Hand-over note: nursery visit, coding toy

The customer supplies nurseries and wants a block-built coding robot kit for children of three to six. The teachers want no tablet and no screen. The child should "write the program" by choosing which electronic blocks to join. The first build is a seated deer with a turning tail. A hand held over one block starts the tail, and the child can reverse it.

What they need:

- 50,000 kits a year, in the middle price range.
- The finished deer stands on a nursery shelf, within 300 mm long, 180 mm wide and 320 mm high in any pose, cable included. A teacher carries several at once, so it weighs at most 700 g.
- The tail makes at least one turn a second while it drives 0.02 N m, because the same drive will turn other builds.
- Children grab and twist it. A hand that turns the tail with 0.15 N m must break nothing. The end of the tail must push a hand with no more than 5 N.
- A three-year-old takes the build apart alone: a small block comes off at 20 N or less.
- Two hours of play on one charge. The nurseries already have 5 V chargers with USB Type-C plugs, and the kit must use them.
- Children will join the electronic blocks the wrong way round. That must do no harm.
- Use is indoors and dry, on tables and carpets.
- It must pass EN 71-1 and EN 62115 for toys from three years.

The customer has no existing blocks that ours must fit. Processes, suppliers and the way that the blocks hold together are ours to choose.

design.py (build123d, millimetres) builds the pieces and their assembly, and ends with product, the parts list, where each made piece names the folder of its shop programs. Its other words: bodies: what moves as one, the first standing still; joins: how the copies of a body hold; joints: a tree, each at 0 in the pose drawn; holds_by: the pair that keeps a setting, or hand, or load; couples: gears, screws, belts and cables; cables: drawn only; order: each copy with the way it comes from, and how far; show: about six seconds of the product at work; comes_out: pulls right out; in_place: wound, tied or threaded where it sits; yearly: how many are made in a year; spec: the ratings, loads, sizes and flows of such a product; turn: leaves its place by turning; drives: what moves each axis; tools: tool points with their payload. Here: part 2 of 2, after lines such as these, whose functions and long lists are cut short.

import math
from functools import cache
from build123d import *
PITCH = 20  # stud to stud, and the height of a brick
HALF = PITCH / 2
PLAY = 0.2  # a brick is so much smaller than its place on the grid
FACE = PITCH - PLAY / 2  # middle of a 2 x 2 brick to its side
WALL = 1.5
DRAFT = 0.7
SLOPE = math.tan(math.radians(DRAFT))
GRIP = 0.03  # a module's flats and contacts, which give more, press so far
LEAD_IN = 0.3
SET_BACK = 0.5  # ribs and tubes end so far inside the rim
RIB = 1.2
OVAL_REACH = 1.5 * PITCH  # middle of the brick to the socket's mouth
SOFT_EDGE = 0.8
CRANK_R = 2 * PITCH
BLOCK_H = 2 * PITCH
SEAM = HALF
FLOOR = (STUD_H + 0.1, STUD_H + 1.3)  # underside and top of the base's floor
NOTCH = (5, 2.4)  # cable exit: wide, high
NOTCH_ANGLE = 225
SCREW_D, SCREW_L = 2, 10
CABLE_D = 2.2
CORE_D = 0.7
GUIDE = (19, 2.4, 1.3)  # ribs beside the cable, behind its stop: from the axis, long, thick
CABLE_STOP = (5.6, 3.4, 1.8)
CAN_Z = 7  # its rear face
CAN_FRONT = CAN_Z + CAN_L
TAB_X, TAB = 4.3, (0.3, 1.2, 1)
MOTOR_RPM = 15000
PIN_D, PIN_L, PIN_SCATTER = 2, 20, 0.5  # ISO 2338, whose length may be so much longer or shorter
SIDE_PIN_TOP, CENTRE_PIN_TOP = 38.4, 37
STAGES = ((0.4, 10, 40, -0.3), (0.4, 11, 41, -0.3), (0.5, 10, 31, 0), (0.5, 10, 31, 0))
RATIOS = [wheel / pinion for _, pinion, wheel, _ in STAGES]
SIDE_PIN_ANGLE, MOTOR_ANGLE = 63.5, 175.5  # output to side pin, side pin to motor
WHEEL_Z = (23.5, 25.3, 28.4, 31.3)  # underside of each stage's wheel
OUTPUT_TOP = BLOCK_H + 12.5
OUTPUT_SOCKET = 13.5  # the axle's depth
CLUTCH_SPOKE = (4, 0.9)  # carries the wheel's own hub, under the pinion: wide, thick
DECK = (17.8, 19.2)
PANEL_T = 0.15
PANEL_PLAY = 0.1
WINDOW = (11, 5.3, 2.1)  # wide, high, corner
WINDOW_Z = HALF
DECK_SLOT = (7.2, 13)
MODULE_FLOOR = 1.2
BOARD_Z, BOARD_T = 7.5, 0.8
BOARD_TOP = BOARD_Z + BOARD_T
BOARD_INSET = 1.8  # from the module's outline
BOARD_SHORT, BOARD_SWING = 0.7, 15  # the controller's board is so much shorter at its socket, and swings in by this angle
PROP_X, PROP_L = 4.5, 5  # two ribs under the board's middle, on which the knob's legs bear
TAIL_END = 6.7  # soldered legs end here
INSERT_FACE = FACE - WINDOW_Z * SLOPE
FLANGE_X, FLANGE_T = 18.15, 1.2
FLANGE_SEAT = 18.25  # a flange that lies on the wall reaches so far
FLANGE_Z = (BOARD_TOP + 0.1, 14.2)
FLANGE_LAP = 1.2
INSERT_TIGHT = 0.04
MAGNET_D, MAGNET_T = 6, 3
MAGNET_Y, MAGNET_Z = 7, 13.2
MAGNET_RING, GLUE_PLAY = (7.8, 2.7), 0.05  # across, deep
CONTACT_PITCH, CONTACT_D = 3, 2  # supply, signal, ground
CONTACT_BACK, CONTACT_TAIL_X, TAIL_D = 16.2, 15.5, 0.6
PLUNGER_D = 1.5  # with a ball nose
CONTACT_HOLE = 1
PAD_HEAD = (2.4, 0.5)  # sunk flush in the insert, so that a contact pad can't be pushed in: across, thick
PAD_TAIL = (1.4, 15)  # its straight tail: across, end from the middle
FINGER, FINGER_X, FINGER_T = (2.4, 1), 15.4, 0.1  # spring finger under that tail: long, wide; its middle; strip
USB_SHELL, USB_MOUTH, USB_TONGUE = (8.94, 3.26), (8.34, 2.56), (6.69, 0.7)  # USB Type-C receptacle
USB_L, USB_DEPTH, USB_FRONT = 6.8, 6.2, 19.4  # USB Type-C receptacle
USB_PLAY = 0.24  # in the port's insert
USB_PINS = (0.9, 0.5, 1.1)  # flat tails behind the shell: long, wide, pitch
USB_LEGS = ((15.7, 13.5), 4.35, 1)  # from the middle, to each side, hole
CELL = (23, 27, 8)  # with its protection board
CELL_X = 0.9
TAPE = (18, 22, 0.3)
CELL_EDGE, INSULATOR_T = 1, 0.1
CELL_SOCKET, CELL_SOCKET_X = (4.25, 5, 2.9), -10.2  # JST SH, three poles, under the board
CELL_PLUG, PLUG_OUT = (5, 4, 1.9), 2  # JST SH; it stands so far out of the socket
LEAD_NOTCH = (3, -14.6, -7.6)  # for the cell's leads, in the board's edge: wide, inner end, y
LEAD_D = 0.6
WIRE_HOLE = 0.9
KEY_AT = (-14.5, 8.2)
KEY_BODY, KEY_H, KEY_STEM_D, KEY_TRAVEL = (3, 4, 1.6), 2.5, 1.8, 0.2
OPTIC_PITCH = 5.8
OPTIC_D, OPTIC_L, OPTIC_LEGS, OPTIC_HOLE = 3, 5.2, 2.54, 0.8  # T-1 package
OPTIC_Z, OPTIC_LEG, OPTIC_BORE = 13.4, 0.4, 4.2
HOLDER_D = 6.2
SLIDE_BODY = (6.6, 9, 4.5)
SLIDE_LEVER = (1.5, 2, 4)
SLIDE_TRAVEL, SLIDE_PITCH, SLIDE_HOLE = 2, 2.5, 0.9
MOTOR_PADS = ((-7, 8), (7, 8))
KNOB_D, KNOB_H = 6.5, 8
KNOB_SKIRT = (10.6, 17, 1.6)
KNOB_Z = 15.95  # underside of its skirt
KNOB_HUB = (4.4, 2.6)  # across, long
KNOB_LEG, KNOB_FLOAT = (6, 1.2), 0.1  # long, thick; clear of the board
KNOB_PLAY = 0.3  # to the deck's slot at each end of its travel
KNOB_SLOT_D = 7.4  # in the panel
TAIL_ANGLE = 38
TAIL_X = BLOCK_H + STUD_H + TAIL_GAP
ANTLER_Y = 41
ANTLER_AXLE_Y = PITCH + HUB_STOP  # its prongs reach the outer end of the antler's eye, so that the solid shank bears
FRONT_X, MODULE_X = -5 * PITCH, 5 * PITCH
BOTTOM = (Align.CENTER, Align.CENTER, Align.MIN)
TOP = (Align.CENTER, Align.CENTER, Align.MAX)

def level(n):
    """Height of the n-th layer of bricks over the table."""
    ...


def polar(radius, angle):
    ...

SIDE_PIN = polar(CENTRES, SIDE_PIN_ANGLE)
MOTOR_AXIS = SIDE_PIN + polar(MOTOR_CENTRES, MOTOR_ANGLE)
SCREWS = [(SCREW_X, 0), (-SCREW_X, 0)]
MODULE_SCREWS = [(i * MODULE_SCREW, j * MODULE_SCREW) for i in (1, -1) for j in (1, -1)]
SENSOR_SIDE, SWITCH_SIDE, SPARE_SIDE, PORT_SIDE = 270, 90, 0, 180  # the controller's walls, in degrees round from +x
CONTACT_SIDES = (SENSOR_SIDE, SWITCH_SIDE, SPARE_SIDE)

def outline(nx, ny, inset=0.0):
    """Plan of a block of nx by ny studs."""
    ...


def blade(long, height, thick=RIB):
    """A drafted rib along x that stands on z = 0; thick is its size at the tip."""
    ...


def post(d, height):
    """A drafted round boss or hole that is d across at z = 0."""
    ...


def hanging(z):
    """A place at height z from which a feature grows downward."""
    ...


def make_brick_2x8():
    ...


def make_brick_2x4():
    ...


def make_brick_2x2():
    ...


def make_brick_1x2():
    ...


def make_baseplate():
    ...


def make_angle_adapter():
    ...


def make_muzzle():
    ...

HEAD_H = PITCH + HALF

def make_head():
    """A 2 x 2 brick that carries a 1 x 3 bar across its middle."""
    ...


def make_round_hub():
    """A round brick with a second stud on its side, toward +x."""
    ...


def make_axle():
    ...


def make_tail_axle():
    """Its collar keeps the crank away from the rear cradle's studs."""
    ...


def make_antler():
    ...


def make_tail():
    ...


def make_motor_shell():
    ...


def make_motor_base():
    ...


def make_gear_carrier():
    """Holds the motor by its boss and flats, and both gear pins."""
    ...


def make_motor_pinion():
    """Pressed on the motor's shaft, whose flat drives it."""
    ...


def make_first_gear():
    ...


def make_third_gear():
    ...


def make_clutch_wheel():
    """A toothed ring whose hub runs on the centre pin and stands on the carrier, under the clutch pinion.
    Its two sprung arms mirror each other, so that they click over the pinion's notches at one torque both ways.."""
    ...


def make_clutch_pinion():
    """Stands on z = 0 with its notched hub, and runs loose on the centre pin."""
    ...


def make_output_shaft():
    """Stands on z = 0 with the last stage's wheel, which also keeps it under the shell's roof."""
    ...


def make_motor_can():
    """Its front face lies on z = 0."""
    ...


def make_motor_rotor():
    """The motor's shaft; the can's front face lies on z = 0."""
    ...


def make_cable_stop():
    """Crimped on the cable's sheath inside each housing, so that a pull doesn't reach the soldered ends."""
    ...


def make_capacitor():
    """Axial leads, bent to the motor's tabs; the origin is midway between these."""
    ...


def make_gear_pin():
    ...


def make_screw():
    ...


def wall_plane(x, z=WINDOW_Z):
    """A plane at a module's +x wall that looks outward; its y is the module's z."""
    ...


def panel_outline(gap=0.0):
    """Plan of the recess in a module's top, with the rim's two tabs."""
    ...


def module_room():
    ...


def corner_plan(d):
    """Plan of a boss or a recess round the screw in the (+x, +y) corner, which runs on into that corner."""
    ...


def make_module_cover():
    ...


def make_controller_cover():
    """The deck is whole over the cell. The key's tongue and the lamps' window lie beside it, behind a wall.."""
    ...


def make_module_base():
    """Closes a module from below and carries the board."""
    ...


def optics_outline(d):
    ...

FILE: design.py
def panel(opening=None):
    with BuildPart() as part:
        with BuildSketch():
            add(panel_outline(PANEL_PLAY))
            if opening:
                add(opening, mode=Mode.SUBTRACT)
        extrude(amount=PANEL_T)
    return part.part


def make_controller_panel():
    return panel()


def make_sensor_panel():
    return panel(optics_outline(HOLDER_D + PANEL_PLAY))


def make_switch_panel():
    return panel(SlotOverall(KNOB_SLOT_D + SLIDE_TRAVEL, KNOB_SLOT_D, rotation=90))


def insert(seat=FLANGE_SEAT):
    """An insert in the +x window, in the module's coordinates: a nose that fills the window, and a flange behind the wall.
    The board's edge stands behind the nose, so that it can't be pushed in."""
    wide, high, corner = WINDOW
    with BuildPart() as part:
        with BuildSketch(wall_plane(FLANGE_X)):
            RectangleRounded(wide + INSERT_TIGHT, high + INSERT_TIGHT, corner + INSERT_TIGHT / 2)
        extrude(amount=INSERT_FACE - FLANGE_X)
        with BuildSketch(wall_plane(FLANGE_X - FLANGE_T, sum(FLANGE_Z) / 2)):
            RectangleRounded(wide + 2 * FLANGE_LAP, FLANGE_Z[1] - FLANGE_Z[0], LEAD_IN)
        extrude(amount=seat - FLANGE_X + FLANGE_T)
    return part.part


def make_blank_insert():
    return insert()


def make_port_insert():
    """Its flange is open below, where the socket comes in."""
    wide, high = (size + USB_PLAY for size in USB_SHELL)
    with BuildPart() as part:
        add(insert())
        with BuildSketch(wall_plane(FLANGE_X, WINDOW_Z + high / 2 + LEAD_IN)):
            Rectangle(wide + 2 * LEAD_IN, WINDOW_Z, align=(Align.CENTER, Align.MAX))
        extrude(amount=-FLANGE_T, mode=Mode.SUBTRACT)
        with BuildSketch(wall_plane(FLANGE_X)) as opening:
            RectangleRounded(wide, high, 0.4 * high)
        extrude(amount=INSERT_FACE - FLANGE_X, mode=Mode.SUBTRACT)
        with BuildSketch(wall_plane(FLANGE_X + LEAD_IN)):
            add(opening.sketch_local)
        extrude(amount=-LEAD_IN, taper=-30, mode=Mode.SUBTRACT)
    return part.part


def make_cable_insert():
    bore = CABLE_D + PLAY / 2
    with BuildPart() as part:
        add(insert())
        with Locations((FLANGE_X, 0, WINDOW_Z)):
            Box(FLANGE_T, bore, WINDOW_Z, align=(Align.MAX, Align.CENTER, Align.MAX), mode=Mode.SUBTRACT)
        with Locations(wall_plane(INSERT_FACE).location):
            CounterSinkHole(bore / 2, bore / 2 + PLAY, HALF, 90)
    return part.part


def make_contact_insert():
    """Carries three contacts and, in two rings, the magnets that lie against the cover's wall."""
    magnets = [wall_plane(FLANGE_X, MAGNET_Z).location * Pos(side * MAGNET_Y, 0) for side in (1, -1)]
    with BuildPart() as part:
        with Locations(*magnets):
            Cylinder(MAGNET_RING[0] / 2, MAGNET_RING[1], align=TOP)
        add(module_room(), mode=Mode.INTERSECT)
        add(insert(FLANGE_X))
        with Locations(*magnets):
            Cylinder((MAGNET_D + GLUE_PLAY) / 2, MAGNET_T, align=TOP, mode=Mode.SUBTRACT)
        with Locations(wall_plane(INSERT_FACE).location):
            with GridLocations(CONTACT_PITCH, 0, 3, 1):
                CounterBoreHole((CONTACT_D - INSERT_TIGHT) / 2, (PAD_HEAD[0] + GLUE_PLAY) / 2, PAD_HEAD[1], HALF)
    return part.part


def make_magnet():
    with BuildPart() as part:
        Cylinder(MAGNET_D / 2, MAGNET_T, align=BOTTOM)
        chamfer(part.edges().filter_by(GeomType.CIRCLE), 0.15)
    return part.part


def make_contact_pad():
    """A flat contact in the +x window; its straight tail lies on a spring finger of the board."""
    with BuildPart() as part:
        with Locations(wall_plane(INSERT_FACE).location):
            Cylinder(PAD_HEAD[0] / 2, PAD_HEAD[1], align=TOP)
            Cylinder(CONTACT_D / 2, INSERT_FACE - FLANGE_X + FLANGE_T, align=TOP)
            Cylinder(PAD_TAIL[0] / 2, INSERT_FACE - PAD_TAIL[1], align=TOP)
        chamfer(part.edges().sort_by(Axis.X)[-1], PLAY / 2)
    return part.part


def make_spring_finger():
    """At the +x wall, in the module's coordinates. It is 1.4 high when free, and is drawn pressed down by a pad's tail."""
    long, wide = FINGER
    high = WINDOW_Z - PAD_TAIL[0] / 2 - BOARD_TOP + GRIP
    with BuildPart() as part:
        with BuildSketch(Plane.XZ.shift_origin((FINGER_X, 0, BOARD_TOP + high / 2))):
            SlotOverall(long, high)
            SlotOverall(long - 2 * FINGER_T, high - 2 * FINGER_T, mode=Mode.SUBTRACT)
            with Locations((long / 2, 0)):
                Rectangle(high / 2, high, mode=Mode.SUBTRACT)
        extrude(amount=wide / 2, both=True)
    return part.part


def make_spring_pin():
    """A right-angle contact in the +x window, with its tail down through the board; drawn pressed in to half its stroke by the neighbour's pad."""
    barrel, tip = INSERT_FACE - LEAD_IN, 2 * PITCH - INSERT_FACE + GRIP
    with BuildPart() as part:
        with BuildLine() as tail:
            FilletPolyline((CONTACT_BACK, 0, WINDOW_Z), (CONTACT_TAIL_X, 0, WINDOW_Z), (CONTACT_TAIL_X, 0, TAIL_END), radius=0.75 * TAIL_D)
        with BuildSketch(wall_plane(CONTACT_BACK)):
            Circle(TAIL_D / 2)
        sweep(path=tail.line)
        chamfer(part.edges().sort_by(Axis.Z)[0], TAIL_D / 3)
        with Locations(wall_plane(CONTACT_BACK).location):
            Cylinder(CONTACT_D / 2, barrel - CONTACT_BACK, align=BOTTOM)
        with Locations(wall_plane(barrel).location):
            Cylinder(PLUNGER_D / 2, tip - barrel, align=BOTTOM)
        fillet(part.edges().sort_by(Axis.X)[-1], 0.48 * PLUNGER_D)
    return part.part


USB_PIN_PLACES = [(USB_L - USB_FRONT + USB_PINS[0], (k - 2.5) * USB_PINS[2]) for k in range(6)]
USB_LEG_PLACES = [(-x, side * USB_LEGS[1]) for x in USB_LEGS[0] for side in (1, -1)]
OPTIC_PLACES = [(0, side * OPTIC_PITCH / 2) for side in (1, -1)]
SLIDE_PIN_PLACES = [(side * SLIDE_PITCH / 2, k * SLIDE_PITCH) for side in (-1, 1) for k in (-1, 0, 1)]


def contact_places(turn, x=CONTACT_TAIL_X):
    """The three tails or fingers at the wall that lies so many degrees round from +x."""
    return [tuple(Vector(x, k * CONTACT_PITCH).rotate(Axis.Z, turn))[:2] for k in (-1, 0, 1)]


def optic_leg_places(at):
    return [(at[0] + side * OPTIC_LEGS / 2, at[1]) for side in (-1, 1)]


def make_charging_socket():
    """USB Type-C receptacle at the -x wall, in the module's coordinates. Its shell stands clear of the board, and its six tails lie behind it."""
    mouth = Plane((-USB_FRONT, 0, WINDOW_Z), x_dir=(0, 1, 0), z_dir=(1, 0, 0))
    long, wide, _ = USB_PINS
    with BuildPart() as part:
        with BuildSketch(mouth):
            RectangleRounded(*USB_SHELL, 0.4 * USB_SHELL[1])
        extrude(amount=USB_L)
        with BuildSketch(mouth):
            RectangleRounded(*USB_MOUTH, 0.4 * USB_MOUTH[1])
        extrude(amount=USB_DEPTH, mode=Mode.SUBTRACT)
        with Locations(mouth.offset(USB_DEPTH).location):
            Box(*USB_TONGUE, USB_DEPTH - 1, align=TOP)
        with Locations(*[(x, y, BOARD_TOP) for x, y in USB_PIN_PLACES]):
            Box(long, wide, PLAY, align=BOTTOM)
            with Locations((-long / 2, 0, PLAY)):
                Box(long + PLAY, wide, PLAY, align=BOTTOM)
        with Locations(*[(x, y, TAIL_END) for x, y in USB_LEG_PLACES]):
            Box(0.8 * USB_LEGS[2], PLAY, WINDOW_Z - TAIL_END, align=BOTTOM)
    return part.part


def make_cell():
    """Pouch cell with its protection board folded in under the tape. It hangs 1.1 over the board, which leaves it 14% to swell."""
    with BuildPart() as part:
        Box(*CELL, align=BOTTOM)
        fillet(part.edges(), CELL_EDGE)
    return part.part


def make_cell_tape():
    with BuildPart() as part:
        Box(*TAPE, align=BOTTOM)
    return part.part


def make_cell_insulator():
    """Tape round the cell's sides and over its underside."""
    with BuildPart() as part:
        with Locations((0, 0, CELL[2] / 2)):
            Box(*(size + 2 * INSULATOR_T for size in CELL))
        fillet(part.edges(), CELL_EDGE + INSULATOR_T)
        split(bisect_by=Plane.XY.offset(CELL[2] - 2 * CELL_EDGE), keep=Keep.BOTTOM)
        add(make_cell(), mode=Mode.SUBTRACT)
    return part.part


def make_cell_plug():
    """Keyed plug on the cell's leads, in the socket's coordinates."""
    long, wide, high = CELL_PLUG
    with BuildPart() as part:
        with Locations((long / 2 - CELL_SOCKET[0] / 2 - PLUG_OUT, 0, -CELL_SOCKET[2] / 2)):
            Box(long, wide, high)
            with Locations((0, 0, high / 2)):
                Box(long, wide / 2, LEAD_IN, align=BOTTOM)
    return part.part


def make_cell_socket():
    """Hangs from z = 0, with its mouth toward -x."""
    with BuildPart() as part:
        Box(*CELL_SOCKET, align=TOP)
        add(make_cell_plug(), mode=Mode.SUBTRACT)
    return part.part


def make_key_body():
    with BuildPart() as part:
        Box(*KEY_BODY, align=BOTTOM)
        with Locations((0, 0, KEY_BODY[2])):
            Hole(KEY_STEM_D / 2 + GRIP, KEY_BODY[2] / 2 + KEY_TRAVEL)
    return part.part


def make_key_stem():
    with BuildPart() as part:
        with Locations((0, 0, KEY_BODY[2] / 2)):
            Cylinder(KEY_STEM_D / 2, KEY_H - KEY_BODY[2] / 2, align=BOTTOM)
        chamfer(part.edges().sort_by(Axis.Z)[-1], PLAY)
    return part.part


def make_optic():
    """Emitter or phototransistor in a 3 mm lens without a flange."""
    with BuildPart() as part:
        Cylinder(OPTIC_D / 2, OPTIC_L, align=BOTTOM)
        fillet(part.edges().sort_by(Axis.Z)[-1], 0.48 * OPTIC_D)
        with GridLocations(OPTIC_LEGS, 0, 2, 1):
            Box(OPTIC_LEG, OPTIC_LEG, OPTIC_Z - TAIL_END, align=TOP)
    return part.part


def make_optics_holder():
    """Stands on the board and keeps the emitter's light from the receiver."""
    high, seat = DECK[1] + PANEL_T - BOARD_TOP, OPTIC_Z - BOARD_TOP
    with BuildPart() as part:
        extrude(optics_outline(HOLDER_D + 2 * high * SLOPE), high, taper=DRAFT)
        with Locations(*[Pos(x, y) * hanging(high) for x, y in OPTIC_PLACES]):
            add(post(OPTIC_BORE, high - seat), mode=Mode.SUBTRACT)
        with BuildSketch():  # for the legs
            with Locations(*OPTIC_PLACES):
                SlotOverall(OPTIC_LEGS + RIB, RIB)
        extrude(amount=seat, taper=DRAFT, mode=Mode.SUBTRACT)
    return part.part


def make_slide_switch_body():
    with BuildPart() as part:
        Box(*SLIDE_BODY, align=BOTTOM)
        with Locations((0, 0, SLIDE_BODY[2])):
            Box(SLIDE_LEVER[0] + PLAY, SLIDE_LEVER[1] + SLIDE_TRAVEL, 1, align=TOP, mode=Mode.SUBTRACT)
        with Locations(*SLIDE_PIN_PLACES):
            Box(OPTIC_LEG, TAIL_D, BOARD_TOP - TAIL_END, align=TOP)
    return part.part


def make_slide_switch_lever():
    with BuildPart() as part:
        with Locations((0, 0, SLIDE_BODY[2] - 0.95)):
            Box(SLIDE_LEVER[0], SLIDE_LEVER[1], SLIDE_LEVER[2] + 0.95, align=BOTTOM)
    return part.part


def make_knob():
    """Pressed on the switch's lever. Its skirt keeps it under the deck, and its collar meets the ends of the deck's slot.
    A push from above goes by its two legs, past the switch, to the ribs of the base."""
    high = DECK[1] + PANEL_T + KNOB_H - KNOB_Z
    seat = BOARD_TOP + SLIDE_BODY[2] + SLIDE_LEVER[2] + SET_BACK - KNOB_Z
    with BuildPart() as part:
        add(post(KNOB_D, high))
        fillet(part.edges().sort_by(Axis.Z)[-1], SOFT_EDGE)
        with BuildSketch():
            SlotOverall(KNOB_SKIRT[1], KNOB_SKIRT[0], rotation=90)
        extrude(amount=KNOB_SKIRT[2])
        with BuildSketch():
            SlotOverall(DECK_SLOT[1] - SLIDE_TRAVEL - 2 * KNOB_PLAY, KNOB_D + PLAY / 4, rotation=90)
        extrude(amount=DECK[1] - KNOB_PLAY - KNOB_Z)
        with Locations(hanging(0)):
            add(post(*KNOB_HUB))
            with GridLocations(2 * PROP_X, 0, 2, 1):
                add(blade(KNOB_LEG[0], KNOB_Z - BOARD_TOP - KNOB_FLOAT, KNOB_LEG[1]), rotation=(0, 0, 90))
        with Locations((0, 0, seat)):
            Box(SLIDE_LEVER[0] - INSERT_TIGHT, SLIDE_LEVER[1] - INSERT_TIGHT, seat + KNOB_HUB[1], align=TOP, mode=Mode.SUBTRACT)
            add(post(SLIDE_LEVER[0] - PLAY / 2, high - seat - WALL), mode=Mode.SUBTRACT)
        with Locations((0, 0, -KNOB_HUB[1])):
            Cone(SLIDE_LEVER[1] / 2 + LEAD_IN, SLIDE_LEVER[1] / 2 - LEAD_IN, 2 * LEAD_IN, align=BOTTOM, mode=Mode.SUBTRACT)
    return part.part


def board_plan():
    """Outline of a board, with a notch in each corner for the screws."""
    with BuildSketch() as plan:
        add(outline(2, 2, BOARD_INSET))
        with PolarLocations(0, 4):
            add(corner_plan(SCREW_D + PLAY), mode=Mode.SUBTRACT)
    return plan.sketch


def controller_board_plan():
    wide, end, y = LEAD_NOTCH
    with BuildSketch() as plan:
        add(board_plan())
        add(Pos(BOARD_SHORT, 0) * outline(2, 2, BOARD_INSET), mode=Mode.INTERSECT)
        with Locations((end, y)):
            SlotOverall(HALF, wide, align=(Align.MAX, Align.CENTER), mode=Mode.SUBTRACT)
    return plan.sketch


def board(plan, *drillings):
    """A bare board."""
    with BuildPart() as part:
        with BuildSketch():
            add(plan)
            for d, places in drillings:
                with Locations(*places):
                    Circle(d / 2, mode=Mode.SUBTRACT)
        extrude(amount=BOARD_T)
    return part.part


def make_controller_board():
    return board(controller_board_plan(), (USB_LEGS[2], USB_LEG_PLACES))


def make_sensor_board():
    return board(board_plan(), (CONTACT_HOLE, contact_places(SWITCH_SIDE)), *[(OPTIC_HOLE, optic_leg_places(at)) for at in OPTIC_PLACES])


def make_switch_board():
    return board(board_plan(), (CONTACT_HOLE, contact_places(SENSOR_SIDE)), (SLIDE_HOLE, SLIDE_PIN_PLACES), (WIRE_HOLE, MOTOR_PADS))


# ---------------------------------------------------------------- where everything stands
TAIL_Z = level(3) + OVAL_REACH
ANTLER_Z = level(9) + HEAD_H + HALF
BLOCK = Plane((-PITCH, 0, TAIL_Z), x_dir=(0, 0, 1), z_dir=(1, 0, 0)).location  # the motor block lies on its side
SENSOR, CONTROLLER, SWITCH = (Pos(MODULE_X, k * 2 * PITCH, level(0)) for k in (-1, 0, 1))
CONTACT_WALLS = [SENSOR * Rot(Z=SWITCH_SIDE), SWITCH * Rot(Z=SENSOR_SIDE), *[CONTROLLER * Rot(Z=side) for side in CONTACT_SIDES]]
BLANK_WALLS = [*[SENSOR * Rot(Z=side) for side in (SPARE_SIDE, PORT_SIDE, SENSOR_SIDE)], *[SWITCH * Rot(Z=side) for side in (SPARE_SIDE, PORT_SIDE)]]
PORT_WALL, CABLE_WALL = CONTROLLER * Rot(Z=PORT_SIDE), SWITCH * Rot(Z=SWITCH_SIDE)
CELL_Z = DECK[0] - TAPE[2] - CELL[2]
CABLE_Z = SEAM + NOTCH[1] / 2
CABLE_STOPS = [BLOCK * Rot(Z=NOTCH_ANGLE) * wall_plane(GUIDE[0] + GUIDE[1] / 2 + PLAY, CABLE_Z).location * Rot(Z=90),
               CABLE_WALL * wall_plane(FLANGE_X - FLANGE_T - CABLE_STOP[2]).location]


def meshed(stage, wheel_angle, toward):
    """The angle of a stage's pinion that lies in that direction from its wheel, tooth in gap."""
    return toward + 180 + 180 / STAGES[stage][1] - (wheel_angle - toward) * RATIOS[stage]


OUTPUT_ANGLE = 180 - TAIL_ANGLE
THIRD_ANGLE = meshed(3, OUTPUT_ANGLE, SIDE_PIN_ANGLE)
SECOND_ANGLE = meshed(2, THIRD_ANGLE, SIDE_PIN_ANGLE + 180)
FIRST_ANGLE = meshed(1, SECOND_ANGLE, SIDE_PIN_ANGLE)
ROTOR_ANGLE = meshed(0, FIRST_ANGLE, MOTOR_ANGLE)


def in_block(at, z, angle=0.0):
    return BLOCK * Location((at.X, at.Y, z), angle)


def sideways(side, y):
    """On the antlers' axis, looking outward, with x upward."""
    return Plane((FRONT_X, side * y, ANTLER_Z), x_dir=(0, 0, 1), z_dir=(0, side, 0)).location


if __name__ == "__main__":
    brick_2x8, brick_2x4, brick_2x2, brick_1x2 = make_brick_2x8(), make_brick_2x4(), make_brick_2x2(), make_brick_1x2()
    adapter, hub, axle, antler = make_angle_adapter(), make_round_hub(), make_axle(), make_antler()
    pin, screw, cover, base, optic = make_gear_pin(), make_screw(), make_module_cover(), make_module_base(), make_optic()
    blank, contact_insert, magnet, spring_pin, pad = make_blank_insert(), make_contact_insert(), make_magnet(), make_spring_pin(), make_contact_pad()
    stop, finger, axis, across, sides = make_cable_stop(), make_spring_finger(), Vector(), Rot(Z=-90), (-1, 1)
    assembly = Compound(children=[
        Location() * make_baseplate(),  # Baseplate-1
        *[Pos(FRONT_X, side * 2 * PITCH, level(0)) * adapter for side in sides],  # Angle adapter
        *[BLOCK * Pos(Z=z) * adapter for z in (-PITCH, BLOCK_H)],  # Angle adapter
        *[Pos(0, side * 2 * PITCH, level(0)) * brick_2x4 for side in sides],  # Brick 2x4
        *[Pos(x, 0, level(1)) * across * brick_2x4 for x in (FRONT_X, PITCH)],  # Brick 2x4
        *[Pos(x, 0, level(3)) * across * brick_2x4 for x in (FRONT_X, FRONT_X + 2 * PITCH)],  # Brick 2x4
        *[Pos(-2 * PITCH, side * PITCH, level(2)) * brick_2x8 for side in sides],  # Brick 2x8
        *[Pos(FRONT_X + 2 * PITCH + side * HALF, 0, level(4)) * brick_1x2 for side in sides],  # Brick 1x2
        *[Pos(FRONT_X, 0, level(n)) * brick_2x2 for n in range(4, 8)],  # Brick 2x2
        Pos(FRONT_X - HALF, 0, level(8)) * make_muzzle(),  # Muzzle-1
        Pos(FRONT_X, 0, level(9)) * make_head(),  # Head-1
        *[Pos(FRONT_X, side * PITCH, ANTLER_Z - HALF) * Rot(Z=90 * side) * hub for side in sides],  # Round hub
        *[sideways(side, ANTLER_AXLE_Y) * axle for side in sides],  # Axle
        *[sideways(side, ANTLER_Y) * antler for side in sides],  # Antler
        in_block(axis, OUTPUT_TOP - OUTPUT_SOCKET, OUTPUT_ANGLE) * make_tail_axle(),  # Tail axle-1
        in_block(axis, TAIL_X + PITCH, OUTPUT_ANGLE) * make_tail(),  # Tail-1
        BLOCK * make_motor_shell(),  # Motor shell-1
        BLOCK * make_motor_base(),  # Motor base-1
        BLOCK * make_gear_carrier(),  # Gear carrier-1
        *[BLOCK * Pos(x, y) * hanging(FLOOR[0]) * screw for x, y in SCREWS],  # Screw
        *[module * Pos(x, y) * hanging(BOARD_Z - MODULE_FLOOR) * screw for module in (SENSOR, SWITCH, CONTROLLER) for x, y in MODULE_SCREWS],  # Screw
        in_block(MOTOR_AXIS, CAN_FRONT) * make_motor_can(),  # Motor can-1
        in_block(MOTOR_AXIS, CAN_FRONT, ROTOR_ANGLE) * make_motor_rotor(),  # Motor rotor-1
        in_block(MOTOR_AXIS, CAN_Z - TAB[2] / 2) * make_capacitor(),  # Capacitor-1
        in_block(MOTOR_AXIS, WHEEL_Z[0], ROTOR_ANGLE) * make_motor_pinion(),  # Motor pinion-1
        *[in_block(at, top - PIN_L) * pin for at, top in ((SIDE_PIN, SIDE_PIN_TOP), (axis, CENTRE_PIN_TOP))],  # Gear pin
        in_block(SIDE_PIN, WHEEL_Z[0], FIRST_ANGLE) * make_first_gear(),  # First gear-1
        in_block(axis, WHEEL_Z[1], SECOND_ANGLE) * make_clutch_wheel(),  # Clutch wheel-1
        in_block(axis, WHEEL_Z[1] + CLUTCH_SPOKE[1], SECOND_ANGLE) * make_clutch_pinion(),  # Clutch pinion-1
        in_block(SIDE_PIN, WHEEL_Z[2], THIRD_ANGLE) * make_third_gear(),  # Third gear-1
        in_block(axis, WHEEL_Z[3], OUTPUT_ANGLE) * make_output_shaft(),  # Output shaft-1
        *[module * cover for module in (SENSOR, SWITCH)],  # Module cover
        CONTROLLER * make_controller_cover(),  # Controller cover-1
        *[module * base for module in (SENSOR, SWITCH, CONTROLLER)],  # Module base
        SENSOR * Pos(Z=DECK[1]) * make_sensor_panel(),  # Sensor panel-1
        SWITCH * Pos(Z=DECK[1]) * make_switch_panel(),  # Switch panel-1
        CONTROLLER * Pos(Z=DECK[1]) * make_controller_panel(),  # Controller panel-1
        SENSOR * Pos(Z=BOARD_Z) * make_sensor_board(),  # Sensor board-1
        SWITCH * Pos(Z=BOARD_Z) * make_switch_board(),  # Switch board-1
        CONTROLLER * Pos(Z=BOARD_Z) * make_controller_board(),  # Controller board-1
        *[wall * blank for wall in BLANK_WALLS],  # Blank insert
        *[wall * contact_insert for wall in CONTACT_WALLS],  # Contact insert
        *[wall * wall_plane(FLANGE_X - MAGNET_T, MAGNET_Z).location * Pos(side * MAGNET_Y, 0) * magnet for wall in CONTACT_WALLS for side in sides],  # Magnet
        *[wall * Pos(0, k * CONTACT_PITCH) * spring_pin for wall in CONTACT_WALLS[:2] for k in (-1, 0, 1)],  # Spring pin
        *[wall * Pos(0, k * CONTACT_PITCH) * pad for wall in CONTACT_WALLS[2:] for k in (-1, 0, 1)],  # Contact pad
        *[wall * Pos(0, k * CONTACT_PITCH) * finger for wall in CONTACT_WALLS[2:] for k in (-1, 0, 1)],  # Spring finger
        PORT_WALL * make_port_insert(),  # Port insert-1
        CABLE_WALL * make_cable_insert(),  # Cable insert-1
        *[place * stop for place in CABLE_STOPS],  # Cable stop
        CONTROLLER * make_charging_socket(),  # Charging socket-1
        CONTROLLER * Pos(CELL_X, 0, CELL_Z) * make_cell(),  # Cell-1
        CONTROLLER * Pos(CELL_X, 0, CELL_Z + CELL[2]) * make_cell_tape(),  # Cell tape-1
        CONTROLLER * Pos(CELL_X, 0, CELL_Z) * make_cell_insulator(),  # Cell insulator-1
        CONTROLLER * Pos(CELL_SOCKET_X, 0, BOARD_Z) * make_cell_socket(),  # Cell socket-1
        CONTROLLER * Pos(CELL_SOCKET_X, 0, BOARD_Z) * make_cell_plug(),  # Cell plug-1
        CONTROLLER * Pos(*KEY_AT, BOARD_TOP) * make_key_body(),  # Key body-1
        CONTROLLER * Pos(*KEY_AT, BOARD_TOP) * make_key_stem(),  # Key stem-1
        SENSOR * Pos(Z=BOARD_TOP) * make_optics_holder(),  # Optics holder-1
        SENSOR * Pos(*OPTIC_PLACES[0], OPTIC_Z) * optic,  # Emitter-1
        SENSOR * Pos(*OPTIC_PLACES[1], OPTIC_Z) * optic,  # Receiver-1
        SWITCH * Pos(Z=BOARD_TOP) * make_slide_switch_body(),  # Slide switch body-1
        SWITCH * Pos(0, -SLIDE_TRAVEL / 2, BOARD_TOP) * make_slide_switch_lever(),  # Slide switch lever-1
        SWITCH * Pos(0, -SLIDE_TRAVEL / 2, KNOB_Z) * make_knob(),  # Knob-1
    ])


# ---------------------------------------------------------------- the product
BLUE, WHITE, YELLOW, ORANGE, NYLON = "#25b9dc plastic", "#f4f4f4 plastic", "#e2c20e plastic", "#ee6c14 plastic", "#e6dcc0 plastic"
MOTOR = f"brushed DC motor N20, 3.7 V, {MOTOR_RPM} rpm, 1.7 mN m and 0.8 A at stall, shaft 1 with a flat"

SLIDE_SWITCH = "miniature two-pole changeover slide switch with short pins, 1 A 6 V, 2 mm travel"
KEY = "tactile switch 3 x 4 x 2.5, surface mount, 1.6 N"
UP, DOWN, AFT, FORE = [0, 0, 1], [0, 0, -1], [1, 0, 0], [-1, 0, 0]


def made(name, finish, material="ABS", **more):
    return {name: {"folder": name.lower().replace(" ", "_"), "material": material, "finish": finish, **more}}


def point(place, *at):
    return [round(v, 3) for v in (place * Pos(*at)).position]


def way(place, *along):
    return [round(v, 4) for v in (place * Pos(*along)).position - place.position]


def via(place, at, along):
    return ["frame", point(place, *at), way(place, *along)]


def named(piece, *numbers):
    return [f"{piece}-{n}" for n in numbers]


def put(copies, way_in, travel=25):
    return {"put": [copies] if isinstance(copies, str) else copies, "from": way_in, "travel": travel}


def through_window(copy, wall, slide=1.7):
    """From inside the cover, outward into its window."""
    return {"put": [copy], "path": [way(wall, -slide, 0, 0), [0, 0, -PITCH]]}


def wall_magnets(n):
    return named("Magnet", 2 * n - 1, 2 * n)


def wall_contacts(n):
    return named("Spring pin", *range(3 * n - 2, 3 * n + 1)) if n < 3 else named("Contact pad", *range(3 * n - 8, 3 * n - 5))


def contact_set(n):
    """Spring pins go into their insert from behind, and pads from the front."""
    wall, (side, slide) = CONTACT_WALLS[n - 1], (-1, 2.4) if n < 3 else (1, 1.7)
    return [{"group": f"contact set {n}", "steps": [{"put": [f"Contact insert-{n}"]}, put(wall_magnets(n), way(wall, -1, 0, 0), 5), put(wall_contacts(n), way(wall, side, 0, 0), 6)]},
            through_window(f"@contact set {n}", wall, slide)]


def module_screws(n):
    return put(named("Screw", *range(4 * n - 1, 4 * n + 3)), DOWN)


def blanks(*numbers):
    return [through_window(f"Blank insert-{n}", BLANK_WALLS[n - 1]) for n in numbers]


def hinge(name, at, axis=AFT, **more):
    return {"name": name, "type": "hinge", "on": "frame", "moves": name, "at": at, "axis": axis, **more}


COVERS = ["Module cover-1", "Module cover-2", "Controller cover-1"]
BOARDS = ["Sensor board-1", "Switch board-1", "Controller board-1"]
FINGERS = named("Spring finger", *range(1, 10))
PANELS = ["Sensor panel-1", "Switch panel-1", "Controller panel-1"]
STACK = {  # each block, and those whose studs it grips
    "Angle adapter-1": ["Baseplate-1"], "Angle adapter-2": ["Baseplate-1"], "Brick 2x4-1": ["Baseplate-1"], "Brick 2x4-2": ["Baseplate-1"],
    "Brick 2x4-3": named("Angle adapter", 1, 2), "Brick 2x4-4": named("Brick 2x4", 1, 2),
    "Brick 2x8-1": named("Brick 2x4", 3, 4), "Brick 2x8-2": named("Brick 2x4", 3, 4),
    "Brick 2x4-5": named("Brick 2x8", 1, 2), "Brick 2x4-6": named("Brick 2x8", 1, 2),
    "Brick 1x2-1": ["Brick 2x4-6"], "Brick 1x2-2": ["Brick 2x4-6"],
    "Brick 2x2-1": ["Brick 2x4-5"], "Brick 2x2-2": ["Brick 2x2-1"], "Brick 2x2-3": ["Brick 2x2-2"], "Brick 2x2-4": ["Brick 2x2-3"],
    "Muzzle-1": ["Brick 2x2-4"], "Head-1": ["Muzzle-1"], "Round hub-1": ["Head-1"], "Round hub-2": ["Head-1"],
}
CABLE_OUT = tuple(polar(1, NOTCH_ANGLE))
CABLE_START = (*tuple(polar(GUIDE[0] - GUIDE[1], NOTCH_ANGLE))[:2], CABLE_Z)
CABLE_END = (FLANGE_X - FLANGE_T - CABLE_STOP[2] - PLAY, 0, WINDOW_Z)
CABLE_ARCH = [((-7.5, 30, 81), (0.2, 0.7, 0.7)), ((15, 37.5, 106), (0.7, 0.3, 0.55)), ((67.5, 59, 115), (0.9, 0.3, -0.35)),
              ((110, 68, 81), (0.5, 0.1, -0.85)), ((110, 80, 35), (-0.35, 0.1, -0.9))]
LEAD_X = LEAD_NOTCH[1] - LEAD_NOTCH[0] / 2
SWING_AT = point(CONTROLLER, BOARD_SHORT - USB_FRONT, 0, WINDOW_Z)

product = {
    "name": "Block-built coding robot: seated deer",
    "yearly": 50000,
    "pieces": {
        **made("Baseplate", BLUE), **made("Brick 2x8", BLUE), **made("Brick 2x4", BLUE), **made("Brick 2x2", BLUE), **made("Tail", BLUE),
        **made("Brick 1x2", WHITE), **made("Angle adapter", WHITE), **made("Muzzle", WHITE), **made("Head", WHITE), **made("Antler", WHITE),
        **made("Round hub", YELLOW),
        **made("Axle", "#b4b4ba plastic", "acetal (POM)", flexible=True),  # only the prongs at its ends spring; its shank is stiff
        **made("Tail axle", "#b4b4ba plastic", "acetal (POM)", flexible=True),  # likewise
        **made("Motor shell", WHITE), **made("Motor base", WHITE), **made("Gear carrier", "dark grey plastic", "PA6"),
        **made("Motor pinion", WHITE, "acetal (POM)"), **made("First gear", NYLON, "PA6"), **made("Clutch wheel", WHITE, "acetal (POM)"),
        **made("Clutch pinion", NYLON, "PA6"), **made("Third gear", WHITE, "acetal (POM)"), **made("Output shaft", YELLOW, "PA6"),
        **made("Module cover", WHITE), **made("Controller cover", WHITE), **made("Module base", WHITE),
        **made("Sensor panel", "#1498d2 plastic", "PC"), **made("Controller panel", "#dc1c08 plastic", "PC"), **made("Switch panel", ORANGE, "PC"),
        **made("Blank insert", ORANGE), **made("Contact insert", ORANGE, "PA6"), **made("Port insert", ORANGE, "PA6"), **made("Cable insert", ORANGE),
        **made("Knob", ORANGE), **made("Optics holder", "black plastic", "PA6"),
        **made("Sensor board", "green", "FR4"), **made("Controller board", "green", "FR4"), **made("Switch board", "green", "FR4"),
        "Screw": {"bought": f"TAPPING {SCREW_D}x{SCREW_L}"},
        "Gear pin": {"bought": f"ISO2338 {PIN_D}x{PIN_L}"},
        "Magnet": {"bought": f"MAGNET {MAGNET_D}x{MAGNET_T}"},  # N52, one of each polarity in a face: 2.5 N against the spring pins' 0.9 N
        "Cable stop": {"bought": "crimp-on stop for a cable of 2.2, 5.6 x 3.4 x 1.8", "material": "brass", "finish": "brass", "grams": 0.2},
        "Motor can": {"bought": MOTOR, "material": "steel", "finish": "zinc steel", "grams": 4.9},
        "Motor rotor": {"bought": MOTOR, "material": "steel", "finish": "steel", "grams": 0.1},
        "Capacitor": {"bought": "ceramic capacitor 100 nF 50 V, axial leads", "material": "ceramic", "finish": "#d8a838 plastic", "grams": 0.1},
        "Spring pin": {"bought": "spring-loaded contact pin 2, ball nose, right angle, gold plated, 1 A, stroke 0.8, 0.3 N at half stroke", "material": "brass", "finish": "gold", "grams": 0.1},
        "Contact pad": {"bought": "flat contact pin with a head of 2.4 and a knurled shank of 2, straight, gold plated, 1 A", "material": "brass", "finish": "gold", "grams": 0.1},
        "Spring finger": {"bought": "surface-mount spring finger 2.4 x 1 x 1.4, gold plated, 1.5 A, 0.5 N at a height of 1", "material": "phosphor bronze", "finish": "gold", "grams": 0.005},
        "Charging socket": {"bought": "USB Type-C socket, 6 pins, power only, surface mount with four shell legs, 5 V 3 A", "material": "stainless steel", "finish": "blackened steel", "grams": 0.6},
        "Cell": {"bought": "lithium polymer pouch cell 802325, 3.7 V, 430 mAh, 8 x 23 x 27 with protection board, thermistor and three leads", "material": "foil pouch, lithium polymer", "finish": "silver foil", "grams": 9},
        "Cell tape": {"bought": "double-sided foam tape 18 x 22 x 0.3", "material": "foam", "finish": "black foam", "grams": 0.04},
        "Cell insulator": {"bought": "self-adhesive polyimide tape 0.1", "material": "polyimide", "finish": "#c88a20 plastic", "grams": 0.15},
        "Cell socket": {"bought": "JST SH socket, 3 poles, side entry, surface mount, 1 A", "material": "PA6", "finish": NYLON, "grams": 0.08},
        "Cell plug": {"bought": "JST SH plug, 3 poles, crimped on the cell's leads, 1 A", "material": "PA6", "finish": WHITE, "grams": 0.04},
        "Key body": {"bought": KEY, "material": "PA6", "finish": "black plastic", "grams": 0.05},
        "Key stem": {"bought": KEY, "material": "PA6", "finish": "black plastic", "grams": 0.01},
        "Emitter": {"bought": "infrared LED 3 mm, 940 nm, 1.3 V 0.026 W", "material": "epoxy", "finish": "#50545c plastic", "grams": 0.1},
        "Receiver": {"bought": "infrared phototransistor 3 mm, 940 nm, daylight filter", "material": "epoxy", "finish": "#303034 plastic", "grams": 0.1},
        "Slide switch body": {"bought": SLIDE_SWITCH, "material": "zinc steel", "finish": "zinc steel", "grams": 0.6},
        "Slide switch lever": {"bought": SLIDE_SWITCH, "material": "pom", "finish": "black plastic", "grams": 0.04},
    },
    "bodies": {
        "frame": ["Baseplate-1"],
        "tail": ["Tail-1", "Tail axle-1", "Output shaft-1"],
        "third gear": ["Third gear-1"], "first gear": ["First gear-1"],
        "second gear": ["Clutch pinion-1", "Clutch wheel-1"],  # these two turn as one up to some 11 mN m, and slip beyond it
        "rotor": ["Motor rotor-1", "Motor pinion-1"],
        "near antler": ["Antler-1"], "far antler": ["Antler-2"],
        "direction knob": ["Knob-1", "Slide switch lever-1"], "power key": ["Key stem-1"],
    },
    "joins": [
        # A child pulls studs and axles apart again.
        *[[upper, lower, "press"] for upper, lowers in STACK.items() for lower in lowers],
        *[[cradle, beam, "press"] for cradle in named("Angle adapter", 3, 4) for beam in named("Brick 2x8", 1, 2)],
        ["Motor base-1", "Angle adapter-3", "press"], ["Angle adapter-4", "Motor shell-1", "press"],
        # An axle's shank is free in its bore, and its sprung prongs grip there.
        ["Axle-1", "Round hub-1", "clamp"], ["Axle-2", "Round hub-2", "clamp"], ["Tail axle-1", "Output shaft-1", "clamp"], ["Tail axle-1", "Tail-1", "clamp"],
        ["Motor pinion-1", "Motor rotor-1", "press"], *[[pin, "Gear carrier-1", "press"] for pin in named("Gear pin", 1, 2)],
        ["Capacitor-1", "Motor can-1", "solder"],
        *[[base, "Baseplate-1", "press"] for base in named("Module base", 1, 2, 3)],
        *[[panel, cover, "glue"] for panel, cover in zip(PANELS, COVERS)],
        *[[f"Blank insert-{n}", COVERS[n > 3], "glue"] for n in range(1, 6)],
        *[[f"Contact insert-{n}", COVERS[min(n - 1, 2)], "press"] for n in range(1, 6)],
        *[[copy, f"Contact insert-{n}", "glue"] for n in range(1, 6) for copy in wall_magnets(n)],
        *[[copy, f"Contact insert-{n}", "press"] for n in range(1, 6) for copy in wall_contacts(n)],
        *[[copy, BOARDS[n - 1], "solder"] for n in (1, 2) for copy in wall_contacts(n)],
        *[[copy, "Controller board-1", "solder"] for copy in FINGERS + ["Charging socket-1", "Key body-1", "Cell socket-1"]],
        ["Port insert-1", "Controller cover-1", "press"], ["Cable insert-1", "Module cover-2", "glue"],
        ["Cell tape-1", "Controller cover-1", "glue"], ["Cell-1", "Cell tape-1", "glue"], ["Cell insulator-1", "Cell-1", "glue"],
        ["Cell plug-1", "Cell socket-1", "press"],
        ["Emitter-1", "Sensor board-1", "solder"], ["Receiver-1", "Sensor board-1", "solder"],
        ["Slide switch body-1", "Switch board-1", "solder"], ["Knob-1", "Slide switch lever-1", "press"],
    ],
    "joints": [
        hinge("tail", [TAIL_X, 0, TAIL_Z]),
        hinge("third gear", point(BLOCK, SIDE_PIN.X, SIDE_PIN.Y, WHEEL_Z[2])),
        hinge("second gear", point(BLOCK, 0, 0, WHEEL_Z[1])),
        hinge("first gear", point(BLOCK, SIDE_PIN.X, SIDE_PIN.Y, WHEEL_Z[0])),
        hinge("rotor", point(BLOCK, MOTOR_AXIS.X, MOTOR_AXIS.Y, CAN_FRONT)),
        # The axle's prongs hold each antler with some 20 mN m against 1.4 of its weight, and a child pulls it off for the next build.
        *[{"name": name, "type": "turn-slide", "on": "frame", "moves": name, "at": [FRONT_X, side * ANTLER_Y, ANTLER_Z], "axis": [0, side, 0],
           "range": {"turn": [-180, 180], "slide": [0, HALF]}, "comes_out": True, "holds_by": [f"Antler-{n}", f"Axle-{n}"]}
          for n, name, side in ((1, "near antler", -1), (2, "far antler", 1))],
        {"name": "direction knob", "type": "slide", "on": "frame", "moves": "direction knob", "at": point(SWITCH, 0, 0, KNOB_Z), "axis": [0, 1, 0],
         "range": [0, SLIDE_TRAVEL], "holds_by": ["Slide switch lever-1", "Slide switch body-1"]},
        # The key holds no setting: the switch's own dome pushes it back
        {"name": "power key", "type": "slide", "on": "frame", "moves": "power key", "at": point(CONTROLLER, *KEY_AT, DECK[0]), "axis": DOWN,
         "range": [0, KEY_TRAVEL], "holds_by": ["Key stem-1", "Key body-1"]},
    ],
    "couples": [
        {"follows": "third gear", "drive": "tail", "ratio": -RATIOS[3], "between": ["Third gear-1", "Output shaft-1"]},
        {"follows": "second gear", "drive": "third gear", "ratio": -RATIOS[2], "between": ["Clutch pinion-1", "Third gear-1"]},
        {"follows": "first gear", "drive": "second gear", "ratio": -RATIOS[1], "between": ["First gear-1", "Clutch wheel-1"]},
        {"follows": "rotor", "drive": "first gear", "ratio": -RATIOS[0], "between": ["Motor pinion-1", "First gear-1"]},
    ],
    # With 0.93 for each greased stage, the motor would stall at 0.18 N m, and at 0.13 on a spent cell (3.3 V behind 1.2 ohm).
    # The clutch lets go before that, between 0.08 and 0.11 N m as the friction varies, or by 0.15 when a hand turns the tail.
    "drives": [{"joint": "tail", "by": ["Motor can-1", "Motor rotor-1"], "rated": 0.025, "peak": 0.08, "speed": round(6 * MOTOR_RPM / math.prod(RATIOS)), "brake": False}],
    "tools": [{"on": "Tail-1", "at": point(in_block(Vector(), TAIL_X + PITCH, OUTPUT_ANGLE), CRANK_R, 0, PITCH), "payload_kg": 0}],
    # VBUS: 5 V, 1 A from the Type-C socket to the charger, which gives the cell 0.2 A and watches its thermistor.
    # VBAT: 3.7 V, 0.8 A at most from the protected cell, by its leads and plug, to the microcontroller and the load switch.
    # VOUT: 3.7 V from the load switch through a 0.5 A resettable fuse and the spring fingers to the supply contact of all three joined faces.
    # Sensor: 20 mA from VOUT by its three contacts; its signal goes to the microcontroller, which drives both outputs' signal contacts.
    # The kit is coded without a screen, by which sensors and actuators are joined to the controller; it loads no program.
    # Motor: 0.14 A running, 0.7 A as it starts, from VOUT by a MOSFET in the switch module, the reversing switch and the two-core cable.
    # That module reads the current at a shunt, and cuts the motor after 1 s over 0.3 A or 60 s of running, until the signal comes anew.
    # A diode in the sensor and a second MOSFET in the switch module block the supply of a module that is joined upside down.
    # A Zener diode in the switch module holds its rail under 6 V when a hand spins the motor.
    # Stop: the power key, pressed through its panel with some 5 N, opens the load switch; pulling the modules apart breaks the motor's supply.
    # There is no brake, encoder or fan.
    "cables": [
        {"d": CABLE_D, "finish": WHITE, "through": [
            via(BLOCK, CABLE_START, CABLE_OUT), via(BLOCK, (*tuple(polar(FACE + 4, NOTCH_ANGLE))[:2], CABLE_Z), CABLE_OUT),
            *[["frame", list(at), list(along)] for at, along in CABLE_ARCH],
            via(CABLE_WALL, (FACE + 2, 0, WINDOW_Z), (-1, 0, 0)), via(CABLE_WALL, CABLE_END, (-1, 0, 0))]},
        *[{"d": CORE_D, "finish": colour, "through": [
            via(BLOCK, CABLE_START, tuple(-Vector(CABLE_OUT))), *along_brace,
            via(BLOCK, (MOTOR_AXIS.X + side * (TAB_X + 0.5), y, CAN_Z - TAB[2] / 2), (0, 1, 0)),
            via(BLOCK, (MOTOR_AXIS.X + side * (TAB_X + 0.45), MOTOR_AXIS.Y, CAN_Z - TAB[2] / 2), (0, 1, 0))]}
          for side, colour, along_brace, y in ((1, "red pvc", [via(BLOCK, (-4, -2, CAN_Z + 1), (1, 1.6, -0.3))], 5), (-1, "black pvc", [], 1))],
        *[{"d": CORE_D, "finish": colour, "through": [
            via(CABLE_WALL, CABLE_END, (-1, 0, 0)), via(SWITCH, (0.55 * x, y + 2, WINDOW_Z + 0.8), (x, -y / 2, 0)), via(SWITCH, (x, y, BOARD_TOP), DOWN)]}
          for (x, y), colour in zip(MOTOR_PADS, ("red pvc", "black pvc"))],
        *[{"d": LEAD_D, "finish": colour, "through": [
            via(CONTROLLER, (CELL_X - CELL[0] / 2 - INSULATOR_T, LEAD_NOTCH[2] + k * LEAD_D, CELL_Z + CELL_EDGE + LEAD_D), FORE),
            via(CONTROLLER, (LEAD_X + k * LEAD_D, LEAD_NOTCH[2] + k * LEAD_D, BOARD_TOP), DOWN),
            via(CONTROLLER, (LEAD_X - RIB + k * LEAD_D, LEAD_NOTCH[2] / 2 + k, BOARD_Z - CELL_SOCKET[2] / 2), (0, 1, 0)),
            via(CONTROLLER, (CELL_SOCKET_X - CELL_SOCKET[0] / 2 - PLUG_OUT, -k, BOARD_Z - CELL_SOCKET[2] / 2), AFT)]}
          for k, colour in ((-1, "yellow pvc"), (0, "black pvc"), (1, "red pvc"))],
    ],
    "order": [
        # The motor block and the modules are closed at the factory, with the cable between them, before a child builds with them
        {"put": ["Baseplate-1"]},
        *[put(copy, UP) for copy in STACK],
        put("Axle-1", [0, -1, 0]), put("Axle-2", [0, 1, 0]), put("Antler-1", [0, -1, 0]), put("Antler-2", [0, 1, 0]),
        {"group": "tail drive", "steps": [
            {"put": ["Gear carrier-1"]}, put(["Motor can-1", "Motor rotor-1"], FORE), put("Capacitor-1", FORE, 10), put("Motor pinion-1", AFT, 10),
            put(named("Gear pin", 1, 2), AFT), put("First gear-1", AFT),
            put("Clutch wheel-1", AFT), put("Clutch pinion-1", AFT),
            put("Third gear-1", AFT), put("Output shaft-1", AFT), put("Motor base-1", FORE), put("Cable stop-1", AFT, 4),
            put("Motor shell-1", AFT, 50), put(named("Screw", 1, 2), FORE),
            put("Angle adapter-3", FORE), put("Angle adapter-4", AFT), put("Tail axle-1", AFT, 40), put("Tail-1", AFT)]},
        put("@tail drive", UP, 30),
        {"group": "module row", "steps": [
            {"group": "controller", "steps": [
                {"put": ["Controller cover-1"]}, *contact_set(3), *contact_set(4), *contact_set(5), through_window("Port insert-1", PORT_WALL),
                {"group": "battery", "steps": [{"put": ["Cell-1"]}, {"put": ["Cell insulator-1"], "in_place": "wound"}, put("Cell tape-1", UP, 5)]},
                put("@battery", DOWN),
                # The board is soldered and tested whole. It goes in socket first and swings up; only then is the cell plugged in.
                {"group": "controller circuit", "steps": [
                    {"put": ["Controller board-1"]}, put(["Key body-1", "Key stem-1"], UP, 10), put(["Charging socket-1", *FINGERS], UP, 10), put("Cell socket-1", DOWN, 10)]},
                {"put": ["@controller circuit"], "turn": {"at": SWING_AT, "axis": [0, 1, 0], "angle": BOARD_SWING},
                 "path": [way(Rot(Y=BOARD_SWING), 1.8, 0, 0), [0, 0, -PITCH]]},
                {"put": ["Cell plug-1"], "path": [[PLUG_OUT - CELL_PLUG[0] - PLAY, 0, 0], [0, 0, -PITCH]]},
                put("Module base-3", DOWN), module_screws(3), put("Controller panel-1", UP, 10)]},
            {"put": ["@controller"]},
            {"group": "sensor", "steps": [
                {"put": ["Module cover-1"]}, *blanks(1, 2, 3), *contact_set(1),
                {"group": "sensor circuit", "steps": [{"put": ["Sensor board-1"]}, put("Optics holder-1", UP, 10), put(["Emitter-1", "Receiver-1"], UP)]},
                put("@sensor circuit", DOWN), put("Module base-1", DOWN), module_screws(1), put("Sensor panel-1", UP, 10)]},
            put("@sensor", [0, -1, 0]),
            {"group": "switch", "steps": [
                {"put": ["Module cover-2"]}, *blanks(4, 5), *contact_set(2), through_window("Cable insert-1", CABLE_WALL), put("Cable stop-2", DOWN),
                {"group": "switch circuit", "steps": [{"put": ["Switch board-1"]}, put(["Slide switch body-1", "Slide switch lever-1"], UP, 10), put("Knob-1", UP, 10)]},
                put("@switch circuit", DOWN, 30), put("Module base-2", DOWN), module_screws(2), put("Switch panel-1", UP, 10)]},
            put("@switch", [0, 1, 0])]},
        put("@module row", UP),
    ],
    "show": [
        {"move": {"power key": KEY_TRAVEL}, "seconds": 0.2}, {"move": {"power key": 0}, "light": True, "seconds": 0.2},
        {"move": {"near antler.turn": 35, "far antler.turn": 35}, "seconds": 0.8},
        {"move": {"tail": 1080}, "seconds": 2, "steady": True},
        {"move": {"direction knob": SLIDE_TRAVEL}, "seconds": 0.3},
        {"move": {"tail": 0}, "seconds": 2, "steady": True},
        {"move": {"near antler.turn": 0, "far antler.turn": 0, "direction knob": 0}, "seconds": 0.8},
    ],
    "spec": {
        "size": [260, 122, 280],
        "grams": 540,
        "volts": 3.7,
        "loads": [{"joint": "tail", "newton_metres": 0.15}],
    },
}
